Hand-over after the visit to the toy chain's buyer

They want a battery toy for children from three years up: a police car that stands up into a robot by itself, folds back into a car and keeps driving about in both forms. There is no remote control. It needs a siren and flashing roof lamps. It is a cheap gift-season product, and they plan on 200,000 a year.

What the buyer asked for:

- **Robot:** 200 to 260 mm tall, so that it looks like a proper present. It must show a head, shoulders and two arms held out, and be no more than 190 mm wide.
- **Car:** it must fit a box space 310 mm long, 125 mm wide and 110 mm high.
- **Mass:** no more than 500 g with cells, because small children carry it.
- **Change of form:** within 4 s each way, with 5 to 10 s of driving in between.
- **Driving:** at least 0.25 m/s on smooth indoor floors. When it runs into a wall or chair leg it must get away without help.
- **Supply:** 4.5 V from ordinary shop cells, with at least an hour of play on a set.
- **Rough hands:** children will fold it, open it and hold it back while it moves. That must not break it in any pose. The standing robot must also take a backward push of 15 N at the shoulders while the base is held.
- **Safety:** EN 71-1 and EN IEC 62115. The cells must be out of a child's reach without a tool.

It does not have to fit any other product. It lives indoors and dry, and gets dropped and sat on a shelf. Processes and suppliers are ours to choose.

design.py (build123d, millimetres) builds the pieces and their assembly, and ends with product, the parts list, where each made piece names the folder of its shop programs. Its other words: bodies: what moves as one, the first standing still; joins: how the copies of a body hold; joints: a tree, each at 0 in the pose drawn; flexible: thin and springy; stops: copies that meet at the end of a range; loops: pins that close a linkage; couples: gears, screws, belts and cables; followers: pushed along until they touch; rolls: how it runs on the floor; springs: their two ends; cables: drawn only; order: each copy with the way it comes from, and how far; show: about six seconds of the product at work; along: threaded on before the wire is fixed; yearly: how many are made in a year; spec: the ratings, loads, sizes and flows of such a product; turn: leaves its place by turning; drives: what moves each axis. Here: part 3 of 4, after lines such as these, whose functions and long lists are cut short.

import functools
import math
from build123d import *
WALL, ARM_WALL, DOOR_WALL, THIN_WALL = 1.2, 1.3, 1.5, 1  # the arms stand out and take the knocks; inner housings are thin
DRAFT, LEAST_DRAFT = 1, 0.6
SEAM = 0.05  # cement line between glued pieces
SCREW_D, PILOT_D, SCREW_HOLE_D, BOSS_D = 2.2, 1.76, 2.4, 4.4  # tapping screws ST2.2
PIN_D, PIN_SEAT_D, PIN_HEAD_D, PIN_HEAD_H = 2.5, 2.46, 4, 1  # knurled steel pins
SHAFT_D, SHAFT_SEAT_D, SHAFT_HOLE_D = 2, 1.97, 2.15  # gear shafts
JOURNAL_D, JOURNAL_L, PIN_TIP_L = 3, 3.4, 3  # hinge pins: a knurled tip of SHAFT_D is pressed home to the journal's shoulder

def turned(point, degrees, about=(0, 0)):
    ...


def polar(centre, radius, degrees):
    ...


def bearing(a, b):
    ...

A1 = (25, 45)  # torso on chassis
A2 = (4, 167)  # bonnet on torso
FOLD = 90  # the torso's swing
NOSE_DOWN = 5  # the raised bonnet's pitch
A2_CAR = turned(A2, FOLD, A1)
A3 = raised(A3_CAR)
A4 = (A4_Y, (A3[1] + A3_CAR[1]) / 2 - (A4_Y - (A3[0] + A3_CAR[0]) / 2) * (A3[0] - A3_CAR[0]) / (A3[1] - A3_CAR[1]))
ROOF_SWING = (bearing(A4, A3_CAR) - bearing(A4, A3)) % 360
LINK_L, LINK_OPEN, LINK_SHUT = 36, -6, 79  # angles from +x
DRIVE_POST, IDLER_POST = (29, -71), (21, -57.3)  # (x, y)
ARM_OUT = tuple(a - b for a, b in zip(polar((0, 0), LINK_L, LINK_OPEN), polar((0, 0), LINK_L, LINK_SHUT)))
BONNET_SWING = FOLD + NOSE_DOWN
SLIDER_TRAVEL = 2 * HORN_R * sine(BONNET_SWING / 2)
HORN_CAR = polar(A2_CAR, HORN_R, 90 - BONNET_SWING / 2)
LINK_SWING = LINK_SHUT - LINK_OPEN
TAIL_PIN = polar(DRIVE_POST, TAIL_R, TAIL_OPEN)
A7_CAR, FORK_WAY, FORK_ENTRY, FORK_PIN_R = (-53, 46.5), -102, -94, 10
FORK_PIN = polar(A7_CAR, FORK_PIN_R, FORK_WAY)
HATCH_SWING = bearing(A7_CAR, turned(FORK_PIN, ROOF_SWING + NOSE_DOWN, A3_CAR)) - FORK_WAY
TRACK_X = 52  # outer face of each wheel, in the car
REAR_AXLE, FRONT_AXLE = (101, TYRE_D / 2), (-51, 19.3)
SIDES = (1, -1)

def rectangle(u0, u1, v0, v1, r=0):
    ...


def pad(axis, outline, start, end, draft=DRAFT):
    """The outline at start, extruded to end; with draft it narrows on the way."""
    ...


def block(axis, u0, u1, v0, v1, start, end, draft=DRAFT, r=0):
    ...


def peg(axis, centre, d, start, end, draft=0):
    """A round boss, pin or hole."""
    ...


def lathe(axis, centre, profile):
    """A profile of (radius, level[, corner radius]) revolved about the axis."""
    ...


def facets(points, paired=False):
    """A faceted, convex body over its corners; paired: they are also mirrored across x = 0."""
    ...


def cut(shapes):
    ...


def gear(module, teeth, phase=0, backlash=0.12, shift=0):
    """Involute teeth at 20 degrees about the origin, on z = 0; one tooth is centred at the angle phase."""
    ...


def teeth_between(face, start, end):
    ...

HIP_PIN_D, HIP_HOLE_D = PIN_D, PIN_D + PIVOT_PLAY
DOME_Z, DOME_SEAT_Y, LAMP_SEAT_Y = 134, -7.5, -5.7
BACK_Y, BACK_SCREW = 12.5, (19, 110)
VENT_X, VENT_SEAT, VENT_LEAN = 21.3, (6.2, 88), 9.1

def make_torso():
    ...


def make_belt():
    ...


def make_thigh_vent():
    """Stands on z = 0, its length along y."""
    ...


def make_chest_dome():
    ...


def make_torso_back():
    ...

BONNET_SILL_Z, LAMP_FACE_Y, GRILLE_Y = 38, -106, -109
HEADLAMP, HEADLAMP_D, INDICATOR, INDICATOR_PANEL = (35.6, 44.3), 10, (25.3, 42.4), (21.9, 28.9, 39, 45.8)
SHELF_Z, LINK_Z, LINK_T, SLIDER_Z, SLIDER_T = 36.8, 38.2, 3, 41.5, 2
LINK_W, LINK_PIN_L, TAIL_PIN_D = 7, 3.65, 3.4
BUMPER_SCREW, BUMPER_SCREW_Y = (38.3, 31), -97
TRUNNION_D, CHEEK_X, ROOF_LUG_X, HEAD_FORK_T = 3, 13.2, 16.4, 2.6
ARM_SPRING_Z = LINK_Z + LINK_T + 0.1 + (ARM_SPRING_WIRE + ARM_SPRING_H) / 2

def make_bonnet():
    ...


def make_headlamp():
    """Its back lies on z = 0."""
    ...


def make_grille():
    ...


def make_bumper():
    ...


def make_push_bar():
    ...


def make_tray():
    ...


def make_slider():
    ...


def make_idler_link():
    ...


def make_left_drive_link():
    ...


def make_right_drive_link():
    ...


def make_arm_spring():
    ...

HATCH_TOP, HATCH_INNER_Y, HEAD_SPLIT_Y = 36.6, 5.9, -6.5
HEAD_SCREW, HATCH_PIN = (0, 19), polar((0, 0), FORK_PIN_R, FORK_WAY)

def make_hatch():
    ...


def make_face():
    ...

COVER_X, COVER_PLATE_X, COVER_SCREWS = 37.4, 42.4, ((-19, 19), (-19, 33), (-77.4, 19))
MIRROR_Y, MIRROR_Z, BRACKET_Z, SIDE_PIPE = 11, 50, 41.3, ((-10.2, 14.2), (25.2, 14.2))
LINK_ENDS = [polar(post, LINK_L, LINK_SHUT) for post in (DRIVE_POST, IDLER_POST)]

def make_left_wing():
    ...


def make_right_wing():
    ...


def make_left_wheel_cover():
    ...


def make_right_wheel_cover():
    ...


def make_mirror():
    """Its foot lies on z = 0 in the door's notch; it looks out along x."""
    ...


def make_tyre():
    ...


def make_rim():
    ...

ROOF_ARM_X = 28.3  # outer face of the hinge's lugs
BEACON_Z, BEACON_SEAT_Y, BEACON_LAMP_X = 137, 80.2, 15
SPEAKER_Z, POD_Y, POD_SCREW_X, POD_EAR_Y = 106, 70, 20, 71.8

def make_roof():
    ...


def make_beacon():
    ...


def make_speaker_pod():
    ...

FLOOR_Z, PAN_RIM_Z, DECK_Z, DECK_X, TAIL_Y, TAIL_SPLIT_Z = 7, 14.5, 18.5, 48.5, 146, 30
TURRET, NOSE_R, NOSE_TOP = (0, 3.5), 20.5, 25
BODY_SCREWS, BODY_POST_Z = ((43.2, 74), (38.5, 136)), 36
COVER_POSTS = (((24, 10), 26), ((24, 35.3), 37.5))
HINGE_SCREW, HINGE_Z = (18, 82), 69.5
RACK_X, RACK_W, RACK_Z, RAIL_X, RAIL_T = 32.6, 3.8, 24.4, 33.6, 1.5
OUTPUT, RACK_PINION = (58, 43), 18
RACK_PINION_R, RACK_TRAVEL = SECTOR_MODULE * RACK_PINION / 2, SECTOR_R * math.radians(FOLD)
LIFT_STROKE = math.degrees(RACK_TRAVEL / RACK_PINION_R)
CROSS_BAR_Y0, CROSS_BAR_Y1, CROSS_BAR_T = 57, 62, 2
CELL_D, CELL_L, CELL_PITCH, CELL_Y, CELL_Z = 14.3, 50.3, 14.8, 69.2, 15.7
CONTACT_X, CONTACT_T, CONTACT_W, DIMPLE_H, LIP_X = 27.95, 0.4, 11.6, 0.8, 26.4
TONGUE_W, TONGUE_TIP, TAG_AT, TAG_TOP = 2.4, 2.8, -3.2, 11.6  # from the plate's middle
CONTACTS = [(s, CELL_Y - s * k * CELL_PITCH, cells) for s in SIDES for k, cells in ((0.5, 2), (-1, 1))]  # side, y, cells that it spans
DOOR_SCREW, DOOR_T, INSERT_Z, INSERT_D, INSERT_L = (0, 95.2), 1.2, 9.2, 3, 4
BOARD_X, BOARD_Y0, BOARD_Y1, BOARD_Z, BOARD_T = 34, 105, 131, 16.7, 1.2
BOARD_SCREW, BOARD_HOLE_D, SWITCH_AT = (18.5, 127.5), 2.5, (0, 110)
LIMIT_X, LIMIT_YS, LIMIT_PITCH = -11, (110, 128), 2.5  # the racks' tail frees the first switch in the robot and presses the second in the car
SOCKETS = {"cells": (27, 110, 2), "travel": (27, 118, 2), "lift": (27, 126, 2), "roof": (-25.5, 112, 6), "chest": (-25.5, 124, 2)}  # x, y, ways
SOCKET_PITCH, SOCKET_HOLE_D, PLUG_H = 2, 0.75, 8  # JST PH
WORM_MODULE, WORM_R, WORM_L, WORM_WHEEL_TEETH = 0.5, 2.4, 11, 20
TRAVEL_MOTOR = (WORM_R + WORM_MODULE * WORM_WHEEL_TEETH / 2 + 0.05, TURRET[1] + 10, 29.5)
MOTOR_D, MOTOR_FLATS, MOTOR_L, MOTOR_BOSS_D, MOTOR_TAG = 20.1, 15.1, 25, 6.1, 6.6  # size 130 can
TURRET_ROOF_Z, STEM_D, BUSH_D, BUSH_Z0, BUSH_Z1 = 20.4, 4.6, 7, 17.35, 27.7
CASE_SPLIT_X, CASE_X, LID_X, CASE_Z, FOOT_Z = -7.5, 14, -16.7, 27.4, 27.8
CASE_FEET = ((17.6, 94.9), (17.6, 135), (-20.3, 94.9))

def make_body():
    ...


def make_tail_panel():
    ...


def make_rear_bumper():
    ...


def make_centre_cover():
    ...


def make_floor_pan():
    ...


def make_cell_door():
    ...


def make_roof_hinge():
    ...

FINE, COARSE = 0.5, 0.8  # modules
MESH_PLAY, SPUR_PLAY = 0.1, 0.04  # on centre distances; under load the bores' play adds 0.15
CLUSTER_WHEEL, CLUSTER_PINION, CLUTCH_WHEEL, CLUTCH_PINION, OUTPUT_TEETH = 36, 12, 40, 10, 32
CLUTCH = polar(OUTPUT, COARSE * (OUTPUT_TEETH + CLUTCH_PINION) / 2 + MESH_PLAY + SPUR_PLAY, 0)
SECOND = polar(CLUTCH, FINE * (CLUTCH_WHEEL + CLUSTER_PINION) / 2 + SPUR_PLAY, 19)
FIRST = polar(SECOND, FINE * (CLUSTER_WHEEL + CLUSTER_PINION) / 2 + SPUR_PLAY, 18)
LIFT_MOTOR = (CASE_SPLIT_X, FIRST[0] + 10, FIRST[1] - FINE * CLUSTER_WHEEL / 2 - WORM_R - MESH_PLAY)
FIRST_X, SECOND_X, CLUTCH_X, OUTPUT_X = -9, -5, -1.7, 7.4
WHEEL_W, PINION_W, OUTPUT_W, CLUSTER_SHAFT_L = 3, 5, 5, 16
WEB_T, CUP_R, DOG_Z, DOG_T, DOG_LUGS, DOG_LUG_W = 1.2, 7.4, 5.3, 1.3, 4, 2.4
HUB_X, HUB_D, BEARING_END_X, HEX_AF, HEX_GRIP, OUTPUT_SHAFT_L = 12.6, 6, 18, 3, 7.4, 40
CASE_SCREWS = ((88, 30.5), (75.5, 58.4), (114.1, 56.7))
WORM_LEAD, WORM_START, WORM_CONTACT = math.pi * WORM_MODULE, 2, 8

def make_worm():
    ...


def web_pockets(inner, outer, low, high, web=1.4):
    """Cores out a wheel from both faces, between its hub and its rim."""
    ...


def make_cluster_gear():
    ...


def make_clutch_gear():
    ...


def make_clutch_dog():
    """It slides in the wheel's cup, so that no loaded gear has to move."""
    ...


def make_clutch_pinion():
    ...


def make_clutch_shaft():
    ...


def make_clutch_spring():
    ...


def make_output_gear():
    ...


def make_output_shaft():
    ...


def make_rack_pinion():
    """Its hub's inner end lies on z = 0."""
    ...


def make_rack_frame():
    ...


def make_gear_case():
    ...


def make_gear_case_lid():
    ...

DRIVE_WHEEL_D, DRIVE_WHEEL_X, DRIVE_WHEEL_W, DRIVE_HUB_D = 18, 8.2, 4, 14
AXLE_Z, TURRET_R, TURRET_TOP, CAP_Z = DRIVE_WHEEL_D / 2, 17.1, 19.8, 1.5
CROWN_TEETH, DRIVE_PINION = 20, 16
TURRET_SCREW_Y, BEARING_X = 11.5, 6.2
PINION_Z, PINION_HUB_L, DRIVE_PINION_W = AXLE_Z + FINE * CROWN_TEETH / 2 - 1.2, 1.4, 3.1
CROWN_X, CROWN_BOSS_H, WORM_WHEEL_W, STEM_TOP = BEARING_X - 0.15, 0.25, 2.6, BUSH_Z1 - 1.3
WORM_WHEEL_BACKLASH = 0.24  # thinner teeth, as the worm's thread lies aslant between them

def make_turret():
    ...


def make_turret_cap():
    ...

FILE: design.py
def make_drive_wheel():
    with BuildPart() as wheel:
        add(lathe("z", (0, 0), [(0, 0), (DRIVE_HUB_D / 2, 0), (DRIVE_HUB_D / 2 - 0.04, DRIVE_WHEEL_W), (0, DRIVE_WHEEL_W)]))
        cut([*web_pockets(2.4, 5.6, 0, DRIVE_WHEEL_W), peg("z", (0, 0), SHAFT_SEAT_D, -1, 5)])
    return wheel.part


def make_drive_tyre():
    with BuildPart() as tyre:
        add(lathe("z", (0, 0), [(DRIVE_HUB_D / 2 - 0.16, 0), (DRIVE_WHEEL_D / 2, 0, 0.8), (DRIVE_WHEEL_D / 2, DRIVE_WHEEL_W, 0.8), (DRIVE_HUB_D / 2 - 0.2, DRIVE_WHEEL_W)]))  # stretched on
    return tyre.part


def make_crown_gear():
    """Its thrust boss lies on z = 0; boss and hub fill the room between the turret's two bearings."""
    r, line = FINE * CROWN_TEETH / 2, CROWN_X - FINE * DRIVE_PINION / 2 - SPUR_PLAY
    tooth = facets([(x, s * w, z) for s in SIDES for x, z, w in ((r - 0.1, line - 0.7, 0.58), (r + 0.8, line - 0.7, 0.76), (r - 0.1, line + 0.45, 0.21), (r + 0.8, line + 0.45, 0.1))])
    with BuildPart() as crown:
        add(lathe("z", (0, 0), [(0, 0), (2, 0), (2.1, CROWN_BOSS_H), (r + 0.95, CROWN_BOSS_H), (r + 0.95, line - 0.62), (2.15, line - 0.62), (2, 2 * CROWN_X), (0, 2 * CROWN_X)]))
        add([Rot(0, 0, 360 * k / CROWN_TEETH) * tooth for k in range(CROWN_TEETH)])
        cut([peg("z", (0, 0), SHAFT_SEAT_D, -1, 6), peg("z", (0, 0), SHAFT_D + 0.2, 2 * CROWN_X, 5.5, LEAST_DRAFT)])
    return crown.part


def make_drive_pinion():
    with BuildPart() as pinion:
        add([teeth_between(gear(FINE, DRIVE_PINION, backlash=0.2), 0, DRIVE_PINION_W), peg("z", (0, 0), 4.6, -PINION_HUB_L, 0)])  # it keeps the turret in its bush
        cut(peg("z", (0, 0), SHAFT_SEAT_D, -2, 6))
    return pinion.part


def make_worm_wheel():
    """Its shoulder lies on the bush, and its spigot runs in it."""
    level = TRAVEL_MOTOR[2]
    with BuildPart() as wheel:
        add(teeth_between(gear(WORM_MODULE, WORM_WHEEL_TEETH, backlash=WORM_WHEEL_BACKLASH), -WORM_WHEEL_W / 2, WORM_WHEEL_W / 2))
        add([peg("z", (0, 0), 6.2, BUSH_Z1 + 0.05 - level, 0), peg("z", (0, 0), STEM_D - 0.2, STEM_TOP + 0.2 - level, 0)])
        cut(peg("z", (0, 0), SHAFT_SEAT_D, -4, 3))
    return wheel.part


# ---- Steel pins and shafts. Each is knurled where it is pressed into plastic.
STUB_AXLE_L, REAR_AXLE_L, HIP_PIN_L, SHOULDER_PIN_L, DRIVE_SHAFT_L, DRIVE_AXLE_L = 12, 98, 73.2, 45.2, 19.4, 24.4


def pin_profile(d, length, head=False, journal=0):
    """(r, z) of a pin that runs from z = 0 to -length; under its head it may have a thicker journal."""
    neck = [(JOURNAL_D / 2, 0), (JOURNAL_D / 2, -journal), (d / 2, -journal)] if journal else [(d / 2, 0)]
    top = [(0, PIN_HEAD_H), (PIN_HEAD_D / 2 - 0.3, PIN_HEAD_H), (PIN_HEAD_D / 2, PIN_HEAD_H - 0.3), (PIN_HEAD_D / 2, 0), *neck] if head else [(0, 0), (d / 2 - 0.3, 0), (d / 2, -0.3)]
    return [*top, (d / 2, 0.3 - length), (d / 2 - 0.3, -length), (0, -length)]


def pin(d, length, head=False, journal=0):
    with BuildPart() as part:
        with BuildSketch(Plane.XZ):
            Polygon(*pin_profile(d, length, head, journal)[::-1], align=None)
        revolve(axis=Axis.Z)
    return part.part


def make_hinge_pin():
    return pin(SHAFT_D, JOURNAL_L + PIN_TIP_L, head=True, journal=JOURNAL_L)


def make_shoulder_pin():
    return pin(PIN_D, SHOULDER_PIN_L)


def make_stub_axle():
    return pin(PIN_D, STUB_AXLE_L, head=True)


def make_rear_axle():
    return pin(PIN_D, REAR_AXLE_L)


def make_hip_pin():
    return pin(HIP_PIN_D, HIP_PIN_L)


def make_drive_shaft():
    return pin(SHAFT_D, DRIVE_SHAFT_L)


def make_drive_axle():
    return pin(SHAFT_D, DRIVE_AXLE_L)


def ways(x, y, count):
    """The places of a socket's pins."""
    return [(x + SOCKET_PITCH * (k - (count - 1) / 2), y) for k in range(count)]


def make_board():
    with BuildPart() as board:
        with BuildSketch():
            with Locations((0, (BOARD_Y0 + BOARD_Y1) / 2)):
                Rectangle(2 * BOARD_X, BOARD_Y1 - BOARD_Y0)
            with Locations(*[(s * BOARD_SCREW[0], BOARD_SCREW[1]) for s in SIDES]):
                Circle(BOARD_HOLE_D / 2, mode=Mode.SUBTRACT)
            with Locations(*[(SWITCH_AT[0] + k * SWITCH_PITCH, SWITCH_AT[1]) for k in (-1, 0, 1)]):
                Circle(SWITCH_HOLE_D / 2, mode=Mode.SUBTRACT)
            with Locations(*[at for socket in SOCKETS.values() for at in ways(*socket)], *[(LIMIT_X + s * LIMIT_PITCH / 2, y) for y in LIMIT_YS for s in SIDES]):
                Circle(SOCKET_HOLE_D / 2, mode=Mode.SUBTRACT)
        extrude(amount=BOARD_T)
    return board.part


# ---- Bought parts
SWITCH_L, SWITCH_W, SWITCH_H, SWITCH_TRAVEL, SWITCH_PITCH, SWITCH_HOLE_D = 12.7, 6.9, 8, 4, 4.7, 1.6
LIMIT_H, PLUNGER_D, PLUNGER_TOP, PLUNGER_TRAVEL = 5.8, 1.8, 7.5, 1.5
DOOR_SCREW_L, NECK_D, NECK_L = 6, 1.5, 2.4
CELL_PLUS_X = CONTACT_X - CONTACT_T - DIMPLE_H


def make_motor():
    """Size 130; its shaft points to +z from the can's front at z = 0."""
    with BuildPart() as motor:
        for grown, start, length in ((0, 0, 20), (-1, -20, MOTOR_L - 20)):  # can and end cap
            with BuildSketch(Plane.XY.offset(start)):
                Circle((MOTOR_D + grown) / 2)
                Rectangle(MOTOR_D + 1, MOTOR_FLATS + grown, mode=Mode.INTERSECT)
            extrude(amount=-length)
        fillet(motor.faces().sort_by(Axis.Z)[-1].edges(), 0.9)
        add([peg("z", (0, 0), MOTOR_BOSS_D, -MOTOR_L - 1.5, 1.6), *[block("z", s * MOTOR_TAG - 0.2, s * MOTOR_TAG + 0.2, -1, 1, -MOTOR_L, -MOTOR_L - 3, 0) for s in SIDES]])
        cut(peg("z", (0, 0), SHAFT_D + 0.04, -2.6, 2))
    return motor.part

def make_motor_shaft():
    with BuildPart() as shaft:
        add(peg("z", (0, 0), SHAFT_D, -2.5, 9))
        chamfer(shaft.edges().group_by(Axis.Z)[-1], 0.2)
    return shaft.part


def make_switch_body():
    with BuildPart() as body:
        add([block("z", -SWITCH_L / 2, SWITCH_L / 2, -SWITCH_W / 2, SWITCH_W / 2, 0, SWITCH_H, 0), *[block("z", k * SWITCH_PITCH - 0.6, k * SWITCH_PITCH + 0.6, -0.2, 0.2, 0, -3.2, 0) for k in (-1, 0, 1)]])
        cut(block("z", -4.1, 4.1, -1.6, 1.6, SWITCH_H - 1, SWITCH_H, 0))
    return body.part


def make_switch_lever():
    with BuildPart() as lever:
        add(block("z", -SWITCH_TRAVEL, 0, -1.5, 1.5, SWITCH_H - 0.95, SWITCH_H + 4, 0))
    return lever.part


def make_limit_switch():
    with BuildPart() as body:
        add([block("z", -2.5, 2.5, -2.1, 2.1, 0, LIMIT_H, 0), *[peg("z", (s * LIMIT_PITCH / 2, 0), 0.6, 0, -3) for s in SIDES]])
        cut(peg("z", (0, 0), PLUNGER_D + 0.1, LIMIT_H, 3 - PLUNGER_TRAVEL))
    return body.part


def make_limit_plunger():
    with BuildPart() as plunger:
        add(lathe("z", (0, 0), [(0, 3), (PLUNGER_D / 2, 3), (PLUNGER_D / 2, PLUNGER_TOP, PLUNGER_D / 2 - 0.05), (0, PLUNGER_TOP)]))
    return plunger.part


def plug_body(count, grown=0.0):
    """A JST PHR plug with its key, where it sits in its header."""
    half = SOCKET_PITCH * (count - 1) / 2 + 1.4 + grown
    with BuildPart() as part:
        add([block("z", -half, half, -2.2 - grown, 1.1 + grown, 1.5, PLUG_H, 0), block("z", -0.5, 0.5, 0, 1.7, 2, PLUG_H, 0)])
    return part.part


def connector(count):
    """A JST PH header; it stands on z = 0."""
    half = SOCKET_PITCH * (count - 1) / 2 + 1.95
    with BuildPart() as part:
        add([block("z", -half, half, -2.8, 1.7, 0, 6, 0), *[peg("z", at, 0.6, 0, -3.4) for at in ways(0, 0, count)]])
        cut(plug_body(count, -0.01))
    return part.part


def make_two_way_connector():
    return connector(2)


def make_six_way_connector():
    return connector(6)


def make_two_way_plug():
    return plug_body(2)


def make_six_way_plug():
    return plug_body(6)


def make_speaker():
    """28 mm; its rim lies on z = 0, its magnet toward -z."""
    with BuildPart() as speaker:
        add(lathe("z", (0, 0), [(0, -1.3), (4.9, -1.9), (11.2, -0.5), (12, -0.5), (12, 0), (14, 0), (14, -1.1), (11.7, -1.1), (11.2, -3.1), (6.75, -3.1), (6.75, -5, 0.5), (0, -5)]))
        add(block("z", -2.6, 2.6, -10.7, -7, -3, -3.8, 0))  # terminals
    return speaker.part


def lamp(d, height):
    with BuildPart() as led:
        add([lathe("z", (0, 0), [(0, 0), (d / 2 + 0.4, 0), (d / 2 + 0.4, 1), (d / 2, 1), (d / 2, height, d / 2 - 0.05), (0, height)]), *[block("z", s * 1.25 - 0.25, s * 1.25 + 0.25, -0.25, 0.25, 0, -4, 0) for s in SIDES]])
    return led.part


def make_beacon_lamp():
    return lamp(5, 8.6)


def make_chest_lamp():
    return lamp(3, 5.2)


def make_cell():
    with BuildPart() as cell:
        add([lathe("z", (0, 0), [(0, 0), (CELL_D / 2, 0, 0.5), (CELL_D / 2, CELL_L - 1.2, 0.5), (0, CELL_L - 1.2)]), peg("z", (0, 0), 5.1, CELL_L - 2, CELL_L)])
    return cell.part


def contact(dimple_at=None, spring_at=None):
    """A plate on z = 0, y upward, with a dimple for a cell's plus or a conical spring, drawn as it sits, for its minus."""
    places, reach = [u for u in (dimple_at, spring_at) if u is not None], CONTACT_X + CELL_PLUS_X - CELL_L + 0.04
    with BuildPart() as plate:
        add(block("z", min(places) - CONTACT_W / 2, max(places) + CONTACT_W / 2, -CONTACT_W / 2, CONTACT_W / 2, 0, CONTACT_T, 0, 1))
        add(pad("x", [(TONGUE_TIP, 0.1), (TONGUE_TIP, -0.5), (CONTACT_W / 2 - 0.3, 0.1)], -TONGUE_W / 2, TONGUE_W / 2, 0))  # lanced tongue
        if dimple_at is not None:
            add(peg("z", (dimple_at, 0), 5, CONTACT_T, CONTACT_T + DIMPLE_H, 40))
        if spring_at is not None:
            add(lathe("z", (spring_at, 0), [(3.9, CONTACT_T), (4.5, CONTACT_T), (2.6, reach), (2, reach)]))
        if len(places) == 1:
            add(block("z", TAG_AT - 1.2, TAG_AT + 1.2, CONTACT_W / 2 - 1, TAG_TOP, 0, CONTACT_T, 0))  # solder tag
    return plate.part


def make_left_bridge_contact():
    return contact(CELL_PITCH / 2, -CELL_PITCH / 2)


def make_right_bridge_contact():
    return contact(-CELL_PITCH / 2, CELL_PITCH / 2)


def make_plus_contact():
    return contact(dimple_at=0)


def make_minus_contact():
    return contact(spring_at=0)


def make_door_screw():
    """Captive: its neck turns in the door, and a clip on the neck keeps it there."""
    with BuildPart() as part:
        add(lathe("z", (0, 0), [(0, -DOOR_SCREW_L), (0.75, -DOOR_SCREW_L), (1, 0.25 - DOOR_SCREW_L), (1, -NECK_L), (NECK_D / 2, -NECK_L), (NECK_D / 2, 0), (2, 0), (2, 0.7), (1.2, 1.6), (0, 1.6)]))
        cut([block("z", -1, 1, -0.25, 0.25, 2, 0.7, 0), block("z", -0.25, 0.25, -1, 1, 2, 0.7, 0)])
    return part.part


def make_door_clip():
    with BuildPart() as clip:
        with BuildSketch():
            Circle(2)
            Circle(NECK_D / 2, mode=Mode.SUBTRACT)
            with Locations((2, 0)):
                Rectangle(4, 1.25, mode=Mode.SUBTRACT)
        extrude(amount=0.4)
    return clip.part


def make_door_insert():
    with BuildPart() as insert:
        add(lathe("z", (0, 0), rectangle(1, INSERT_D / 2, -INSERT_L, 0)))
    return insert.part


def screw(length, head_d=4.2):
    with BuildPart() as part:
        head = [(head_d / 2, 0), (head_d / 2, 0.5), (2.1, 0.5)] if head_d > 4.2 else [(2.1, 0)]
        add(lathe("z", (0, 0), [(0, -length), (0.2, -length), (SCREW_D / 2, 1.76 - length), (SCREW_D / 2, 0), *head, (2.1, 1.06), (1.4, 1.8), (0, 1.8)]))
        cut([block("z", -1.1, 1.1, -0.25, 0.25, 2, 0.9, 0), block("z", -0.25, 0.25, -1.1, 1.1, 2, 0.9, 0)])
    return part.part


def make_screw():
    return screw(9.5)


def make_short_screw():
    return screw(6.5)


def make_tray_screw():
    return screw(14)


def make_long_screw():
    return screw(16)


def make_washer_screw():
    return screw(6.5, LINK_W)


def dowel(length):
    with BuildPart() as part:
        add(peg("z", (0, 0), SHAFT_D, 0, length))
        chamfer(part.edges().filter_by(GeomType.CIRCLE), 0.2)
    return part.part


def make_cluster_shaft():
    return dowel(CLUSTER_SHAFT_L)


def toward(x, y, z, way, across=None):
    """A place whose z points this way."""
    return Plane((x, y, z), x_dir=across or ((0, 1, 0) if way[0] else (1, 0, 0)), z_dir=way).location


def meshing(centre, phase, teeth, other, other_teeth):
    """The phase of the gear about other, so that it meshes with this one."""
    way = bearing(centre, other)
    return way + 180 + 180 / other_teeth - (phase - way) * teeth / other_teeth


def along_x(x, centre, phase=0):
    return toward(x, *centre, X) * Rot(0, 0, phase)


X, Y, Z, FORWARD, DOWN = (1, 0, 0), (0, 1, 0), (0, 0, 1), (0, -1, 0), (0, 0, -1)
HOOD = Pos(0, *A2) * Rot(NOSE_DOWN, 0, 0) * Pos(0, -A2_CAR[0], -A2_CAR[1])
ARM = {s: HOOD * Pos(s * ARM_OUT[0], ARM_OUT[1], 0) for s in SIDES}
HATCH = HOOD * Pos(0, *A7_CAR)
IN_TURRET = Pos(*TURRET, 0)
CLUTCH_PHASE = meshing(OUTPUT, 0, OUTPUT_TEETH, CLUTCH, CLUTCH_PINION)
SECOND_PHASE = meshing(CLUTCH, CLUTCH_PHASE, CLUTCH_WHEEL, SECOND, CLUSTER_PINION)
FIRST_PHASE = meshing(SECOND, SECOND_PHASE, CLUSTER_WHEEL, FIRST, CLUSTER_PINION)
LIFT_PLACE, TRAVEL_PLACE = toward(*LIFT_MOTOR, FORWARD, Z), toward(*TRAVEL_MOTOR, FORWARD, (-1, 0, 0))
SIDE_NAMES = {1: "left", -1: "right"}


def link_place(s, post):
    return HOOD * Pos(s * post[0], post[1], LINK_Z) * Rot(0, 0, 90 - s * (90 - LINK_OPEN))


def contact_place(s, y, _):
    return toward(s * CONTACT_X, y, CELL_Z, (-s, 0, 0), (0, -s, 0))


def arm_spring_place(s):
    return HOOD * Pos(s * IDLER_POST[0], IDLER_POST[1], ARM_SPRING_Z) * Rot(0, 90 - 90 * s, 0)


def wheel_place(s, frame, axle):
    return frame * toward(s * TRACK_X, *axle, (s, 0, 0))


if __name__ == "__main__":
    tyre, rim, worm, hinge_pin, cluster, pinion = make_tyre(), make_rim(), make_worm(), make_hinge_pin(), make_cluster_gear(), make_rack_pinion()
    motor, motor_shaft, cell, cluster_shaft = make_motor(), make_motor_shaft(), make_cell(), make_cluster_shaft()
    tapping, short, long, washer_screw, beacon_lamp = make_screw(), make_short_screw(), make_long_screw(), make_washer_screw(), make_beacon_lamp()
    vent, lens, idler, glass, stub, drive_wheel, drive_tyre = make_thigh_vent(), make_headlamp(), make_idler_link(), make_mirror(), make_stub_axle(), make_drive_wheel(), make_drive_tyre()
    arm_spring, tray_screw, limit, plunger = make_arm_spring(), make_tray_screw(), make_limit_switch(), make_limit_plunger()
    wheels = [wheel_place(s, ARM[s], FRONT_AXLE) for s in SIDES] + [wheel_place(s, Location(), REAR_AXLE) for s in SIDES]
    drive_wheels = [IN_TURRET * toward(s * DRIVE_WHEEL_X, 0, AXLE_Z, (s, 0, 0)) for s in SIDES]
    switch, two_way, two_way_plug = Pos(*SWITCH_AT, BOARD_Z) * Rot(180, 0, 0), make_two_way_connector(), make_two_way_plug()
    sockets = {count: [Pos(x, y, BOARD_Z + BOARD_T) for x, y, n in SOCKETS.values() if n == count] for count in (2, 6)}
    limits, clutch = [Pos(LIMIT_X, y, BOARD_Z + BOARD_T) for y in LIMIT_YS], along_x(CLUTCH_X, CLUTCH, CLUTCH_PHASE)
    assembly = Compound(children=[
        Location() * make_floor_pan(),  # Floor pan-1
        Location() * make_body(),  # Body-1
        Location() * make_centre_cover(),  # Centre cover-1
        Location() * make_tail_panel(),  # Tail panel-1
        Location() * make_rear_bumper(),  # Rear bumper-1
        Location() * make_roof_hinge(),  # Roof hinge-1
        Location() * make_cell_door(),  # Cell door-1
        *[toward(s * (CELL_PLUS_X - CELL_L), CELL_Y + k * CELL_PITCH, CELL_Z, (s, 0, 0)) * cell for k, s in ((-1, 1), (0, -1), (1, 1))],  # Cell
        contact_place(*CONTACTS[0]) * make_left_bridge_contact(),  # Left bridge contact-1
        contact_place(*CONTACTS[1]) * make_plus_contact(),  # Plus contact-1
        contact_place(*CONTACTS[2]) * make_right_bridge_contact(),  # Right bridge contact-1
        contact_place(*CONTACTS[3]) * make_minus_contact(),  # Minus contact-1
        Pos(0, 0, BOARD_Z) * make_board(),  # Board-1
        *[place * two_way for place in sockets[2]],  # Two-way connector
        *[place * two_way_plug for place in sockets[2]],  # Two-way plug
        sockets[6][0] * make_six_way_connector(),  # Six-way connector-1
        sockets[6][0] * make_six_way_plug(),  # Six-way plug-1
        *[place * limit for place in limits],  # Limit switch
        *[place * plunger for place in limits],  # Limit plunger
        switch * make_switch_body(),  # Switch body-1
        switch * make_switch_lever(),  # Switch lever-1
        *[place * tyre for place in wheels],  # Tyre
        *[place * rim for place in wheels],  # Rim
        along_x(REAR_AXLE_L / 2, REAR_AXLE) * make_rear_axle(),  # Rear axle-1
        *[place * motor for place in (LIFT_PLACE, TRAVEL_PLACE)],  # Motor
        *[place * motor_shaft for place in (LIFT_PLACE, TRAVEL_PLACE)],  # Motor shaft
        LIFT_PLACE * Pos(0, 0, WORM_START) * Rot(0, 0, (FIRST_PHASE - 270) * CLUSTER_WHEEL) * worm,  # Worm-1
        TRAVEL_PLACE * Pos(0, 0, WORM_START) * worm,  # Worm-2
        Location() * make_gear_case(),  # Gear case-1
        Location() * make_gear_case_lid(),  # Gear case lid-1
        along_x(FIRST_X, FIRST, FIRST_PHASE) * cluster,  # Cluster gear-1
        along_x(SECOND_X, SECOND, SECOND_PHASE) * cluster,  # Cluster gear-2
        *[along_x(x - 4, at) * cluster_shaft for x, at in ((FIRST_X, FIRST), (SECOND_X, SECOND))],  # Cluster shaft
        clutch * make_clutch_shaft(),  # Clutch shaft-1
        clutch * make_clutch_gear(),  # Clutch gear-1
        clutch * make_clutch_dog(),  # Clutch dog-1
        clutch * make_clutch_pinion(),  # Clutch pinion-1
        clutch * Pos(0, 0, WEB_T) * make_clutch_spring(),  # Clutch spring-1
        along_x(0, OUTPUT) * make_output_gear(),  # Output gear-1
        along_x(0, OUTPUT) * make_output_shaft(),  # Output shaft-1
        *[toward(s * HUB_X, *OUTPUT, (s, 0, 0), FORWARD) * pinion for s in SIDES],  # Rack pinion
        Location() * make_rack_frame(),  # Rack frame-1
        IN_TURRET * make_turret(),  # Turret-1
        IN_TURRET * make_turret_cap(),  # Turret cap-1
        IN_TURRET * Pos(0, 0, TRAVEL_MOTOR[2]) * make_worm_wheel(),  # Worm wheel-1
        IN_TURRET * Pos(0, 0, PINION_Z - PINION_HUB_L + DRIVE_SHAFT_L) * make_drive_shaft(),  # Drive shaft-1
        IN_TURRET * Pos(0, 0, PINION_Z) * Rot(0, 0, 180 / DRIVE_PINION) * make_drive_pinion(),  # Drive pinion-1
        IN_TURRET * along_x(-CROWN_X, (0, AXLE_Z)) * make_crown_gear(),  # Crown gear-1
        IN_TURRET * along_x(DRIVE_AXLE_L / 2, (0, AXLE_Z)) * make_drive_axle(),  # Drive axle-1
        *[place * drive_wheel for place in drive_wheels],  # Drive wheel
        *[place * drive_tyre for place in drive_wheels],  # Drive tyre
        Location() * make_torso(),  # Torso-1
        Location() * make_belt(),  # Belt-1
        *[Pos(s * VENT_X, *VENT_SEAT) * Rot(90 + VENT_LEAN, 0, 0) * Pos(0, 0, SEAM) * vent for s in SIDES],  # Thigh vent
        Location() * make_chest_dome(),  # Chest dome-1
        toward(0, LAMP_SEAT_Y + 1, DOME_Z, FORWARD) * make_chest_lamp(),  # Chest lamp-1
        Location() * make_torso_back(),  # Torso back-1
        along_x(HIP_PIN_L / 2, A1) * make_hip_pin(),  # Hip pin-1
        HOOD * make_bonnet(),  # Bonnet-1
        HOOD * make_tray(),  # Tray-1
        HOOD * make_grille(),  # Grille-1
        HOOD * make_bumper(),  # Bumper-1
        HOOD * make_push_bar(),  # Push bar-1
        *[HOOD * toward(s * HEADLAMP[0], LAMP_FACE_Y + 1.8 - SEAM, HEADLAMP[1], FORWARD) * lens for s in SIDES],  # Headlamp
        HOOD * make_slider(),  # Slider-1
        link_place(1, DRIVE_POST) * make_left_drive_link(),  # Left drive link-1
        link_place(-1, DRIVE_POST) * make_right_drive_link(),  # Right drive link-1
        *[link_place(s, IDLER_POST) * idler for s in SIDES],  # Idler link
        *[arm_spring_place(s) * arm_spring for s in SIDES],  # Arm spring
        HATCH * make_hatch(),  # Hatch-1
        HATCH * make_face(),  # Face-1
        ARM[1] * make_left_wing(),  # Left wing-1
        ARM[-1] * make_right_wing(),  # Right wing-1
        ARM[1] * make_left_wheel_cover(),  # Left wheel cover-1
        ARM[-1] * make_right_wheel_cover(),  # Right wheel cover-1
        *[ARM[s] * Pos(s * 47.3, MIRROR_Y, MIRROR_Z) * Rot(0, 0, 90 - 90 * s) * glass for s in SIDES],  # Mirror
        *[ARM[s] * toward(s * (COVER_X - 1.8), *FRONT_AXLE, (-s, 0, 0)) * stub for s in SIDES],  # Stub axle
        Location() * make_roof(),  # Roof-1
        Location() * make_beacon(),  # Beacon-1
        Location() * make_speaker_pod(),  # Speaker pod-1
        toward(0, POD_Y, SPEAKER_Z, FORWARD) * make_speaker(),  # Speaker-1
        toward(BEACON_LAMP_X, BEACON_SEAT_Y - WALL - 1, BEACON_Z, Y) * beacon_lamp,  # Red lamp-1
        toward(-BEACON_LAMP_X, BEACON_SEAT_Y - WALL - 1, BEACON_Z, Y) * beacon_lamp,  # Blue lamp-1
        along_x(SHOULDER_PIN_L / 2, A2) * make_shoulder_pin(),  # Shoulder pin-1
        *[toward(s * (x + JOURNAL_L), *at, (s, 0, 0)) * hinge_pin for x, at in ((ROOF_LUG_X - 0.1, A3), (ROOF_ARM_X, A4)) for s in SIDES],  # Hinge pin
        HOOD * along_x(JOURNAL_L - HEAD_FORK_T / 2 - 0.33, FORK_PIN) * hinge_pin,  # Hinge pin-5
        *[toward(s * x, y, BODY_POST_Z - WALL, DOWN) * tapping for x, y in BODY_SCREWS for s in SIDES],  # Body screw
        *[toward(s * x, y, top - WALL, DOWN) * tapping for (x, y), top in COVER_POSTS for s in SIDES],  # Cover screw
        *[Pos(*at, FOOT_Z + 1.8) * tapping for at in CASE_FEET],  # Foot screw
        *[toward(LID_X, *at, (-1, 0, 0)) * long for at in CASE_SCREWS],  # Case screw
        *[IN_TURRET * toward(0, s * TURRET_SCREW_Y, AXLE_Z - WALL, DOWN) * tapping for s in SIDES],  # Turret screw
        *[Pos(s * BOARD_SCREW[0], BOARD_SCREW[1], BOARD_Z + BOARD_T) * short for s in SIDES],  # Board screw
        toward(*DOOR_SCREW, FLOOR_Z, DOWN) * make_door_screw(),  # Door screw-1
        Pos(*DOOR_SCREW, FLOOR_Z + DOOR_T + 0.02) * make_door_clip(),  # Door clip-1
        toward(*DOOR_SCREW, INSERT_Z, DOWN) * make_door_insert(),  # Door insert-1
        *[toward(s * HINGE_SCREW[0], HINGE_SCREW[1], HINGE_Z - 2, DOWN) * short for s in SIDES],  # Hinge screw
        *[toward(s * BACK_SCREW[0], BACK_Y + THIN_WALL, BACK_SCREW[1], Y) * short for s in SIDES],  # Back screw
        *[toward(s * POD_SCREW_X, POD_EAR_Y - WALL, SPEAKER_Z - 8, FORWARD) * short for s in SIDES],  # Pod screw
        HATCH * toward(0, HEAD_SPLIT_Y + WALL, HEAD_SCREW[1], Y) * short,  # Head screw-1
        *[HOOD * toward(s * x, y, SHELF_Z, DOWN) * tray_screw for x, y in (DRIVE_POST, IDLER_POST) for s in SIDES],  # Tray screw
        *[HOOD * toward(s * BUMPER_SCREW[0], BUMPER_SCREW_Y + 1.8, BUMPER_SCREW[1], Y) * short for s in SIDES],  # Bumper screw
        *[ARM[s] * toward(s * COVER_PLATE_X, *at, (-s, 0, 0)) * short for s in SIDES for at in COVER_SCREWS],  # Arm screw
        *[ARM[s] * Pos(s * x, y, LINK_Z + LINK_T + LINK_PIN_L) * washer_screw for s in SIDES for x, y in LINK_ENDS],  # Link screw
    ])


def copies(name, *numbers):
    return [f"{name}-{n}" for n in numbers]


def on(frame, x, y, z):
    """A point of a frame, in the product."""
    return [round(v, 4) for v in (frame * Pos(x, y, z)).position]


def hood_way(x, y, z):
    return [x, *turned((y, z), NOSE_DOWN)]


def hinge(name, fixed, moving, at, axis=X, **more):
    return {"name": name, "type": "hinge", "on": fixed, "moves": moving, "at": list(at), "axis": list(axis), **more}


def put(way, travel, *names):
    return {"put": list(names), "from": list(way), "travel": travel}


def led(name, *moves):
    """A piece that reaches its place by several straight moves."""
    return {"put": [name], "path": [list(move) for move in moves]}


def group(name, first, *steps):
    return {"group": name, "steps": [{"put": first if isinstance(first, list) else [first]}, *steps]}


def lead(d, colour, *stretches):
    """A wire through (body, points) stretches; at each point it runs midway between the directions of the two lines that meet there."""
    stations = [(body, Vector(p)) for body, points in stretches for p in points]
    ahead = [(stations[min(k + 1, len(stations) - 1)][1] - p).normalized() if k + 1 < len(stations) else Vector() for k, (_, p) in enumerate(stations)]
    along = [(a + b).normalized() for a, b in zip([Vector(), *ahead], ahead)]
    return {"d": d, "finish": f"{colour} plastic", "through": [[body, [round(v, 2) for v in p], [round(v, 3) for v in way]] for (body, p), way in zip(stations, along)]}


def plug(name, k):
    """The last points of a wire, down into way k of a plug."""
    x, y = ways(*SOCKETS[name])[k]
    return [(x, y, BOARD_Z + BOARD_T + PLUG_H + 2), (x, y, BOARD_Z + BOARD_T + PLUG_H)]


def supply_leads():
    x, y, z = CONTACT_X - CONTACT_T / 2, CELL_PITCH - TAG_AT + 1.2, CELL_Z + TAG_TOP - 0.8
    return [lead(1.1, "red", ("chassis", [(x, CELL_Y + y, z), (x, 93, z + 1), (27.2, 101, 30), (26, 106.5, 32), *plug("cells", 0)])),
            lead(1.1, "black", ("chassis", [(-x, CELL_Y - y, z), (-28, 45, z - 0.5), (-29.5, 42, 22.5), (-31.2, 46, 19.5), (-31.6, 56, 19.5), (-31.6, 92, 20.5), (-24, 102, 21.5), (16, 102, 22.5), (25, 103, 27), (28, 106.5, 31.5), *plug("cells", 1)]))]


def motor_leads(k):
    s, colour, (x, y, z), (u, v, w) = SIDES[k], ("red", "black")[k], TRAVEL_MOTOR, LIFT_MOTOR
    tag, low = x + s * MOTOR_TAG, 19.5 - 1.5 * k
    return [lead(1, colour, ("chassis", [(tag, y + MOTOR_L + 2.2, z - 0.9), (tag + 0.6, 42, 24), (tag + 6, 42.6, low), (27, 42.6, low), (31.2, 46, low), (31.6, 52, low), (31.6, 84, low), (32.2, 92, low), (33, 101, 25 - 1.5 * k), (31 + k, 111, 34 - k), (26.4 + 2 * k, 115.6, 33), *plug("travel", k)])),
            lead(1, colour, ("chassis", [(u, v + MOTOR_L + 2.9, w + s * MOTOR_TAG), (u, 139.8, w + s * MOTOR_TAG), (u + 4, 143, w + s * MOTOR_TAG), (14, 142.6, 38 + s), (25 + 2 * k, 134, 35), (26 + 2 * k, 128.5, 32.5), *plug("lift", k)]))]


def roof_lead(k):
    """Ways 0 and 1 go to the blue lamp, 2 and 3 to the speaker, 4 and 5 to the red lamp."""
    x = k - 2.5
    leg = (k // 2 - 1) * BEACON_LAMP_X + (k % 2 - 0.5) * 2.5
    start = [(x * 2, 73.5, SPEAKER_Z - 10.6), (x, 75.4, 88)] if k in (2, 3) else [(leg, 74.2, BEACON_Z - 0.2), (leg * 0.7, 75.4, 131.5), (x, 76.5, 126), (x, 76.5, 100), (x, 75.8, 88)]
    return lead(0.8, "black", ("roof", [*start, (x, 68, 84.6), (x, 61, 81.5)]), ("chassis", [(x - 12, 69, 67), (x - 22, 77, 63), (x - 24, 86, 55), (2 * x - 25.5, 105, 38), *plug("roof", k)]))


def chest_lead(k):
    x = k - 0.5
    return lead(0.8, "black", ("torso", [(2.5 * x, -0.9, DOME_Z), (2 * x, 3, DOME_Z - 3), (x, 6, 112), (x, 9.5, 98), (x, 13.2, 96), (x, 18, 94.5), (x, 32, 89), (x, 42, 74), (x, 36, 59)]),
                ("chassis", [(x, 27.5, 51), (x, 32, 47), (x - 1, 39, 51), (x - 5, 42.5, 55), (x - 13, 44, 57.5), (x - 20, 48, 58), (x - 21, 62, 58), (x - 21, 84, 52), (x - 21, 112, 42), (2 * x - 25.5, 121.5, 33), *plug("chest", k)]))


NAVY, BLACK, RED, SILVER, NATURAL = "#1b2230 plastic", "#17181a plastic", "#d8201c plastic", "#b4b6b8 plastic", "#eeeadc plastic"
MOULDED = {
    ("ABS", NAVY): ["Body", "Centre cover", "Bonnet", "Bumper", "Left wing", "Right wing", "Left wheel cover", "Right wheel cover"],
    ("ABS", BLACK): ["Floor pan", "Tail panel", "Rear bumper", "Roof hinge", "Cell door", "Turret cap", "Drive wheel", "Torso back", "Tray", "Grille", "Push bar", "Hatch", "Roof", "Speaker pod", "Gear case", "Gear case lid", "Tyre"],
    ("ABS", RED): ["Torso", "Face"],
    ("ABS", SILVER): ["Belt", "Thigh vent"],
    ("ABS", "#8a8882 plastic"): ["Rim"],
    ("ABS", "#e6e9f0 plastic"): ["Mirror"],
    ("PS", "#5a4038 clear plastic"): ["Chest dome"],
    ("PS", "#c8b07c clear plastic"): ["Headlamp"],
    ("PS", "#222a44 clear plastic"): ["Beacon"],
    ("acetal (POM)", NATURAL): ["Cluster gear", "Clutch gear", "Clutch dog", "Output gear", "Worm wheel", "Crown gear"],
    ("PA6", NATURAL): ["Worm", "Clutch pinion", "Rack pinion", "Drive pinion"],
    ("acetal (POM)", BLACK): ["Turret", "Rack frame", "Slider", "Left drive link", "Right drive link", "Idler link"],
    ("TPE", "black rubber"): ["Drive tyre"],
}
PINS = ["Hinge pin", "Shoulder pin", "Clutch shaft", "Stub axle", "Rear axle", "Hip pin", "Drive shaft", "Drive axle"]
MADE = {**{name: look for look, names in MOULDED.items() for name in names}, **{name: ("cold-heading steel C10C", "nickel") for name in PINS},
        "Output shaft": ("free-cutting steel 11SMnPb30", "nickel"), "Clutch spring": ("spring steel", "steel"), "Arm spring": ("spring steel", "steel"), "Board": ("FR4", "green")}
SCREWS = {"2.2x9.5": ["Body", "Cover", "Foot", "Turret"], "2.2x14": ["Tray"], "2.2x6.5": ["Board", "Hinge", "Back", "Pod", "Head", "Bumper"], "2.2x16": ["Case"]}
MOTOR = "brushed DC motor 130 with knurled 2 mm shaft, 6 V, 16000 rpm"
SWITCH = "slide switch SPDT, 12.7 x 6.9, 4 mm travel, lever 4"
LIMIT = "push detector switch, normally open, 5 x 4.2 x 5.8, travel 1.5, 0.35 N"
CONNECTORS = [*copies("Two-way connector", 1, 2, 3, 4), "Six-way connector-1"]
PLUGS = dict(zip(("cells", "travel", "lift", "chest", "roof"), [*copies("Two-way plug", 1, 2, 3, 4), "Six-way plug-1"]))
PLATES = ["Left bridge contact-1", "Plus contact-1", "Right bridge contact-1", "Minus contact-1"]
UP, UNDER, AHEAD, BEHIND, RIGHT = hood_way(*Z), hood_way(*DOWN), hood_way(*FORWARD), hood_way(*Y), (-1, 0, 0)
OUT = {1: X, 2: RIGHT}  # of the first and the second copy of a pair
IN = {1: RIGHT, 2: X}

DRIVE_STEPS = [
    put(DOWN, 25, "Turret-1"),
    group("drive shaft", "Drive shaft-1", put(DOWN, 8, "Drive pinion-1")), put(DOWN, 35, "@drive shaft"), put(Z, 15, "Worm wheel-1"),
    group("drive axle", "Drive axle-1", put(RIGHT, 15, "Crown gear-1"), *[put(OUT[n], 8, f"Drive wheel-{n}") for n in OUT], *[put(OUT[n], 8, f"Drive tyre-{n}") for n in OUT]), put(DOWN, 25, "@drive axle"),
    put(DOWN, 15, "Turret cap-1"), put(DOWN, 20, *copies("Turret screw", 1, 2)),
    group("travel motor", ["Motor-2", "Motor shaft-2"], put(FORWARD, 12, "Worm-2")), put(Z, 25, "@travel motor"),
]
GEARBOX_STEPS = [
    put(RIGHT, 35, *copies("Cluster shaft", 1, 2)), put(RIGHT, 35, "Output gear-1"),
    group("clutch", "Clutch shaft-1", *[put(X, 20, f"Clutch {name}-1") for name in ("gear", "spring", "dog", "pinion")]), put(RIGHT, 35, "@clutch"), put(RIGHT, 35, "Cluster gear-2"),
    group("lift motor", ["Motor-1", "Motor shaft-1"], put(FORWARD, 12, "Worm-1")), put(RIGHT, 25, "@lift motor"),
    put(RIGHT, 25, "Cluster gear-1"), put(RIGHT, 25, "Gear case lid-1"), put(RIGHT, 25, *copies("Case screw", 1, 2, 3)),
    put(X, 60, "Output shaft-1"), *[put(OUT[n], 25, f"Rack pinion-{n}") for n in OUT],
]
BODY_STEPS = [
    put(Y, 10, "Tail panel-1"), put(Y, 15, "Rear bumper-1"),
    group("roof", "Roof-1", put(X, 45, "Hinge pin-5"), put(FORWARD, 45, "Red lamp-1", "Blue lamp-1"), put(Y, 15, "Beacon-1"),
          group("speaker", "Speaker pod-1", put(Y, 12, "Speaker-1")), put(FORWARD, 35, "@speaker"), put(FORWARD, 35, *copies("Pod screw", 1, 2)),
          put(DOWN, 15, "Roof hinge-1"), *[put(OUT[n], 15, f"Hinge pin-{n + 2}") for n in OUT]),
    put(FORWARD, 80, "@roof"), put(DOWN, 70, *copies("Hinge screw", 1, 2)),
]
TORSO_STEPS = [
    put(Y, 40, "Chest lamp-1"), put(FORWARD, 12, "Chest dome-1"), put(FORWARD, 25, "Belt-1"), put((0, *turned((-1, 0), VENT_LEAN)), 20, *copies("Thigh vent", 1, 2)),
    put(Y, 25, "Torso back-1"), put(Y, 25, *copies("Back screw", 1, 2)), put(DOWN, 45, "Centre cover-1"), put(X, 80, "Hip pin-1"),
]
BONNET_STEPS = [
    put(UP, 15, "Left drive link-1", "Right drive link-1", *copies("Idler link", 1, 2)), put(UP, 12, *copies("Arm spring", 1, 2)), put(UP, 25, "Slider-1"),
    group("head", "Hatch-1", put(AHEAD, 10, "Face-1"), put(BEHIND, 20, "Head screw-1")), put(UP, 30, "@head"),
    put(UP, 50, "Bonnet-1"), put(UNDER, 25, *copies("Tray screw", 1, 2, 3, 4)), put(AHEAD, 10, "Grille-1", *copies("Headlamp", 1, 2)),
]
ARM_STEPS = [step for n, side in ((1, "Left"), (2, "Right")) for step in (
    group(f"{side} wheel house", f"{side} wheel cover-1", put(IN[n], 25, f"Stub axle-{n}"),
          group(f"{side} front wheel", f"Rim-{n}", put(OUT[n], 15, f"Tyre-{n}")), put(OUT[n], 15, f"@{side} front wheel"),
          put(OUT[n], 15, f"{side} wing-1"), put(IN[n], 25, *copies("Arm screw", 3 * n - 2, 3 * n - 1, 3 * n)), put(UP, 10, f"Mirror-{n}")),
    led(f"@{side} wheel house", hood_way(0, 0, LINK_PIN_L - 0.1), (40 * OUT[n][0], 0, 0)), put(UP, 20, *copies("Link screw", 2 * n - 1, 2 * n)))]

product = {
    "name": "Transforming police car robot",
    "yearly": 200000,
    "pieces": {
        **{name: {"folder": name.lower().replace(" ", "_"), "material": material, "finish": finish} for name, (material, finish) in MADE.items()},
        **{f"{name} screw": {"bought": f"TAPPING {size}"} for size, names in SCREWS.items() for name in names},
        "Arm screw": {"bought": "TAPPING 2.2x6.5", "finish": "blackened steel"},
        "Door screw": {"bought": "captive pan-head screw M2 x 6 with a 1.5 mm neck", "material": "steel", "finish": "zinc steel", "grams": 0.24, "threads": [{"male": True, "d": 2, "pitch": 0.4, "from": [0, 0, -NECK_L], "to": [0, 0, -DOOR_SCREW_L]}]},
        "Door clip": {"bought": "DIN6799 1.5"},
        "Door insert": {"bought": "INSERT M2x4"},
        "Link screw": {"bought": "washer-head tapping screw 2.2 x 6.5", "material": "steel", "finish": "zinc steel", "grams": 0.42, "threads": [{"male": True, "d": SCREW_D, "pitch": -0.8, "from": [0, 0, 0], "to": [0, 0, -6.5]}]},
        "Cluster shaft": {"bought": "ISO2338 2x16"},
        "Motor": {"bought": MOTOR, "material": "steel", "finish": "zinc steel", "grams": 16.6},

        "Motor shaft": {"bought": MOTOR, "material": "steel", "finish": "steel", "grams": 0.27},
        "Switch body": {"bought": SWITCH, "material": "zinc steel", "finish": "zinc steel", "grams": 1.54},
        "Switch lever": {"bought": SWITCH, "material": "pom", "finish": "black plastic", "grams": 0.3},
        "Speaker": {"bought": "mylar cone speaker, 28 mm, 32 ohm, 0.5 W", "material": "zinc steel", "finish": "zinc steel", "grams": 5.5},
        "Limit switch": {"bought": LIMIT, "material": "PA6", "finish": "black plastic", "grams": 0.16},
        "Limit plunger": {"bought": LIMIT, "material": "pom", "finish": "white plastic", "grams": 0.02},
        "Two-way connector": {"bought": "JST PH header B2B-PH-K, 2 A", "material": "PA6", "finish": "white plastic", "grams": 0.14},
        "Six-way connector": {"bought": "JST PH header B6B-PH-K, 2 A", "material": "PA6", "finish": "white plastic", "grams": 0.34},
        "Two-way plug": {"bought": "JST PH plug PHR-2, 2 A", "material": "PA6", "finish": "white plastic", "grams": 0.11},
        "Six-way plug": {"bought": "JST PH plug PHR-6, 2 A", "material": "PA6", "finish": "white plastic", "grams": 0.26},
        "Cell": {"bought": "CELL AA", "grams": 23},
        "Left bridge contact": {"bought": "slide-in contact plate 26.4 x 11.6, dimple and conical spring, left", "material": "spring steel", "finish": "nickel", "grams": 1.16, "flexible": True},
        "Right bridge contact": {"bought": "slide-in contact plate 26.4 x 11.6, dimple and conical spring, right", "material": "spring steel", "finish": "nickel", "grams": 1.16, "flexible": True},
        "Plus contact": {"bought": "slide-in contact plate 11.6 x 11.6, dimple, with solder tag", "material": "spring steel", "finish": "nickel", "grams": 0.46, "flexible": True},
        "Minus contact": {"bought": "slide-in contact plate 11.6 x 11.6, conical spring, with solder tag", "material": "spring steel", "finish": "nickel", "grams": 0.66, "flexible": True},
        "Red lamp": {"bought": "LED 5", "finish": "red"},
        "Blue lamp": {"bought": "LED 5", "finish": "blue"},
        "Chest lamp": {"bought": "LED 3", "finish": "red"},
    },
    "bodies": {
        "chassis": ["Floor pan-1"],
        "pinions": ["Output gear-1", "Output shaft-1", *copies("Rack pinion", 1, 2)],
        "clutch": [f"Clutch {name}-1" for name in ("shaft", "gear", "spring", "dog", "pinion")],  # as one until 0.32 N m at the pinions, where the ratchet rides over
        "second cluster": ["Cluster gear-2"],
        "first cluster": ["Cluster gear-1"],
        "lift rotor": ["Motor shaft-1", "Worm-1"],
        "racks": ["Rack frame-1"],
        "torso": ["Torso-1", "Belt-1", *copies("Thigh vent", 1, 2), "Chest dome-1", "Chest lamp-1", "Torso back-1", *copies("Back screw", 1, 2)],
        "bonnet": ["Bonnet-1", "Tray-1", "Grille-1", "Bumper-1", "Push bar-1", *copies("Headlamp", 1, 2), *copies("Tray screw", 1, 2, 3, 4), *copies("Bumper screw", 1, 2), "Shoulder pin-1", *copies("Hinge pin", 1, 2), *copies("Arm spring", 1, 2)],
        "roof": ["Roof-1", "Beacon-1", "Speaker pod-1", "Speaker-1", "Red lamp-1", "Blue lamp-1", *copies("Pod screw", 1, 2), "Hinge pin-5"],
        "head": ["Hatch-1", "Face-1", "Head screw-1"],
        "slider": ["Slider-1"],
        **{name: members for n, side in ((1, "left"), (2, "right")) for name, members in {
            f"{side} drive link": [f"{side.title()} drive link-1", f"Link screw-{2 * n - 1}"],
            f"{side} idler link": [f"Idler link-{n}", f"Link screw-{2 * n}"],
            f"{side} arm": [f"{side.title()} wing-1", f"{side.title()} wheel cover-1", f"Mirror-{n}", *copies("Arm screw", 3 * n - 2, 3 * n - 1, 3 * n)],
            f"{side} front wheel": [f"Tyre-{n}", f"Rim-{n}", f"Stub axle-{n}"]}.items()},
        "rear wheels": ["Rear axle-1", *copies("Tyre", 3, 4), *copies("Rim", 3, 4)],
        "turret": ["Turret-1", "Turret cap-1", *copies("Turret screw", 1, 2)],
        "drive wheels": ["Drive axle-1", "Crown gear-1", *copies("Drive wheel", 1, 2), *copies("Drive tyre", 1, 2)],
        "drive shaft": ["Drive shaft-1", "Drive pinion-1", "Worm wheel-1"],
        "travel rotor": ["Motor shaft-2", "Worm-2"],
        "switch lever": ["Switch lever-1"],
        "robot plunger": ["Limit plunger-1"],
        "car plunger": ["Limit plunger-2"],
    },
    "joins": [
        *[[a, b, "glue"] for a, b in [
            ("Tail panel-1", "Body-1"), ("Rear bumper-1", "Body-1"), ("Belt-1", "Torso-1"), ("Chest dome-1", "Torso-1"), ("Chest lamp-1", "Torso-1"), ("Grille-1", "Bonnet-1"), ("Push bar-1", "Bumper-1"),
            ("Beacon-1", "Roof-1"), ("Red lamp-1", "Roof-1"), ("Blue lamp-1", "Roof-1"), ("Speaker-1", "Speaker pod-1"), ("Mirror-1", "Left wing-1"), ("Mirror-2", "Right wing-1"),
            *[(f"Thigh vent-{n}", "Torso-1") for n in (1, 2)], *[(f"Headlamp-{n}", "Bonnet-1") for n in (1, 2)], *[(f"Rim-{n}", f"Tyre-{n}") for n in (1, 2, 3, 4)]]],
        *[[a, b, "press"] for a, b in [
            *[(f"Hinge pin-{n}", "Tray-1") for n in (1, 2)], *[(f"Hinge pin-{n}", "Roof hinge-1") for n in (3, 4)], ("Hinge pin-5", "Roof-1"),
            ("Drive shaft-1", "Drive pinion-1"), ("Drive shaft-1", "Worm wheel-1"), ("Drive axle-1", "Crown gear-1"), ("Clutch shaft-1", "Clutch pinion-1"), ("Door insert-1", "Floor pan-1"), *zip(PLUGS.values(), CONNECTORS),
            *[pair for n in (1, 2) for pair in ((f"Stub axle-{n}", f"Rim-{n}"), ("Rear axle-1", f"Rim-{n + 2}"), (f"Motor shaft-{n}", f"Worm-{n}"), ("Output shaft-1", f"Rack pinion-{n}"), ("Drive axle-1", f"Drive wheel-{n}"), (f"Drive wheel-{n}", f"Drive tyre-{n}"))]]],
        *[[plate, "Floor pan-1", "snap"] for plate in PLATES],
        *[[part, "Board-1", "solder"] for part in ("Switch body-1", *copies("Limit switch", 1, 2), *CONNECTORS)],
    ],
    "joints": [
        hinge("lift pinions", "chassis", "pinions", (0, *OUTPUT), range=[0, LIFT_STROKE]),
        {"name": "racks", "type": "slide", "on": "chassis", "moves": "racks", "at": [0, CROSS_BAR_Y0, RACK_Z], "axis": list(Y), "range": [0, RACK_TRAVEL]},
        hinge("A1 torso", "chassis", "torso", (0, *A1), range=[0, FOLD]),
        hinge("A2 bonnet", "torso", "bonnet", (0, *A2), range=[-BONNET_SWING, 0]),
        hinge("A4 roof", "chassis", "roof", (0, *A4), range=[0, ROOF_SWING]),
        hinge("A7 head", "bonnet", "head", on(HOOD, 0, *A7_CAR), range=[0, HATCH_SWING]),
        {"name": "slider", "type": "slide", "on": "bonnet", "moves": "slider", "at": on(HOOD, 0, HORN_CAR[0], SLIDER_Z), "axis": hood_way(*FORWARD), "range": [0, SLIDER_TRAVEL]},
        *[joint for s, side in SIDE_NAMES.items() for joint in (
            hinge(f"A{5 if s > 0 else 6} {side} arm", "bonnet", f"{side} drive link", on(HOOD, s * DRIVE_POST[0], DRIVE_POST[1], LINK_Z + 1), hood_way(0, 0, s), range=[0, LINK_SWING]),
            hinge(f"{side} idler link", "bonnet", f"{side} idler link", on(HOOD, s * IDLER_POST[0], IDLER_POST[1], LINK_Z + 1), hood_way(0, 0, s), range=[0, LINK_SWING]),
            hinge(f"{side} arm on link", f"{side} drive link", f"{side} arm", on(ARM[s], s * LINK_ENDS[0][0], LINK_ENDS[0][1], BRACKET_Z + 1), hood_way(0, 0, -s), range=[0, LINK_SWING]),
            hinge(f"A10 {side} front wheel", f"{side} arm", f"{side} front wheel", on(ARM[s], s * COVER_X, *FRONT_AXLE)))],
        hinge("A10 rear wheels", "chassis", "rear wheels", (0, *REAR_AXLE)),
        # A differential: the shaft takes the turret round with it, less what the wheels roll off.
        hinge("A8 turret shaft", "chassis", "drive shaft", (*TURRET, BUSH_Z1 - 0.5), Z),
        hinge("turret on shaft", "drive shaft", "turret", (*TURRET, 22), Z),  # its stem runs in the pan's bush, and the shaft in the stem
        hinge("A9 drive wheels", "turret", "drive wheels", (*TURRET, AXLE_Z)),
        hinge("travel rotor", "chassis", "travel rotor", TRAVEL_MOTOR, FORWARD),
        hinge("clutch", "chassis", "clutch", (4, *CLUTCH)),
        hinge("second cluster", "chassis", "second cluster", (SECOND_X + 4, *SECOND)),
        hinge("first cluster", "chassis", "first cluster", (FIRST_X + 4, *FIRST)),
        hinge("lift rotor", "chassis", "lift rotor", LIFT_MOTOR, FORWARD),
        {"name": "switch", "type": "slide", "on": "chassis", "moves": "switch lever", "at": [*SWITCH_AT, BOARD_Z - SWITCH_H], "axis": list(X), "range": [0, SWITCH_TRAVEL]},
        *[{"name": f"{form} limit switch", "type": "slide", "on": "chassis", "moves": f"{form} plunger", "at": [LIMIT_X, y, BOARD_Z + BOARD_T + LIMIT_H], "axis": list(DOWN), "range": [0, PLUNGER_TRAVEL]} for form, y in zip(("robot", "car"), LIMIT_YS)],
    ],
    "stops": [
        {"joint": "racks", "at": 0, "between": ["Rack frame-1", "Floor pan-1"]},
        *[{"joint": "A1 torso", "at": end, "between": ["Torso-1", "Centre cover-1"]} for end in (0, FOLD)],
        {"joint": "A7 head", "at": HATCH_SWING, "between": ["Hatch-1", "Bonnet-1"]},
        *[{"joint": "lift pinions", "at": LIFT_STROKE, "between": pair} for side in ("Left", "Right") for pair in ([f"{side} wheel cover-1", "Tray-1"], [f"{side} wing-1", "Body-1"])],  # each arm shuts on a stop at both ends
    ],
    "followers": [{"joint": f"{form} limit switch", "between": [f"Limit plunger-{n}", "Rack frame-1"], "toward": -1} for n, form in ((1, "robot"), (2, "car"))],
    "loops": [
        {"between": ["bonnet", "roof"], "at": [ROOF_LUG_X + 1, *A3], "axis": list(X)},  # A3
        {"between": ["head", "roof"], "type": "slot", "at": on(HOOD, 0, *FORK_PIN), "axis": list(X), "along": hood_way(0, *polar((0, 0), 1, FORK_WAY))},
        {"between": ["slider", "torso"], "type": "slot", "at": on(HOOD, 0, *HORN_CAR), "axis": list(X), "along": UP},
        *[loop for s, side in SIDE_NAMES.items() for loop in (
            {"between": ["slider", f"{side} drive link"], "type": "slot", "at": on(HOOD, s * TAIL_PIN[0], TAIL_PIN[1], SLIDER_Z + 1), "axis": UP, "along": list(X)},
            {"between": [f"{side} arm", f"{side} idler link"], "at": on(ARM[s], s * LINK_ENDS[1][0], LINK_ENDS[1][1], BRACKET_Z + 1), "axis": UP})],
    ],
    "couples": [
        {"follows": "racks", "drive": "lift pinions", "ratio": RACK_TRAVEL / LIFT_STROKE, "between": ["Rack frame-1", "Rack pinion-1"]},
        {"follows": "A1 torso", "drive": "racks", "ratio": FOLD / RACK_TRAVEL, "between": ["Torso-1", "Rack frame-1"]},
        {"follows": "clutch", "drive": "lift pinions", "ratio": -OUTPUT_TEETH / CLUTCH_PINION, "between": ["Clutch pinion-1", "Output gear-1"]},
        {"follows": "second cluster", "drive": "clutch", "ratio": -CLUTCH_WHEEL / CLUSTER_PINION, "between": ["Cluster gear-2", "Clutch gear-1"]},
        {"follows": "first cluster", "drive": "second cluster", "ratio": -CLUSTER_WHEEL / CLUSTER_PINION, "between": ["Cluster gear-1", "Cluster gear-2"]},
        {"follows": "lift rotor", "drive": "first cluster", "ratio": CLUSTER_WHEEL, "between": ["Worm-1", "Cluster gear-1"]},
        {"follows": "turret on shaft", "drive": "A9 drive wheels", "ratio": -CROWN_TEETH / DRIVE_PINION, "between": ["Drive pinion-1", "Crown gear-1"]},
        {"follows": "travel rotor", "drive": "A8 turret shaft", "ratio": WORM_WHEEL_TEETH, "between": ["Worm-2", "Worm wheel-1"]},
    ],
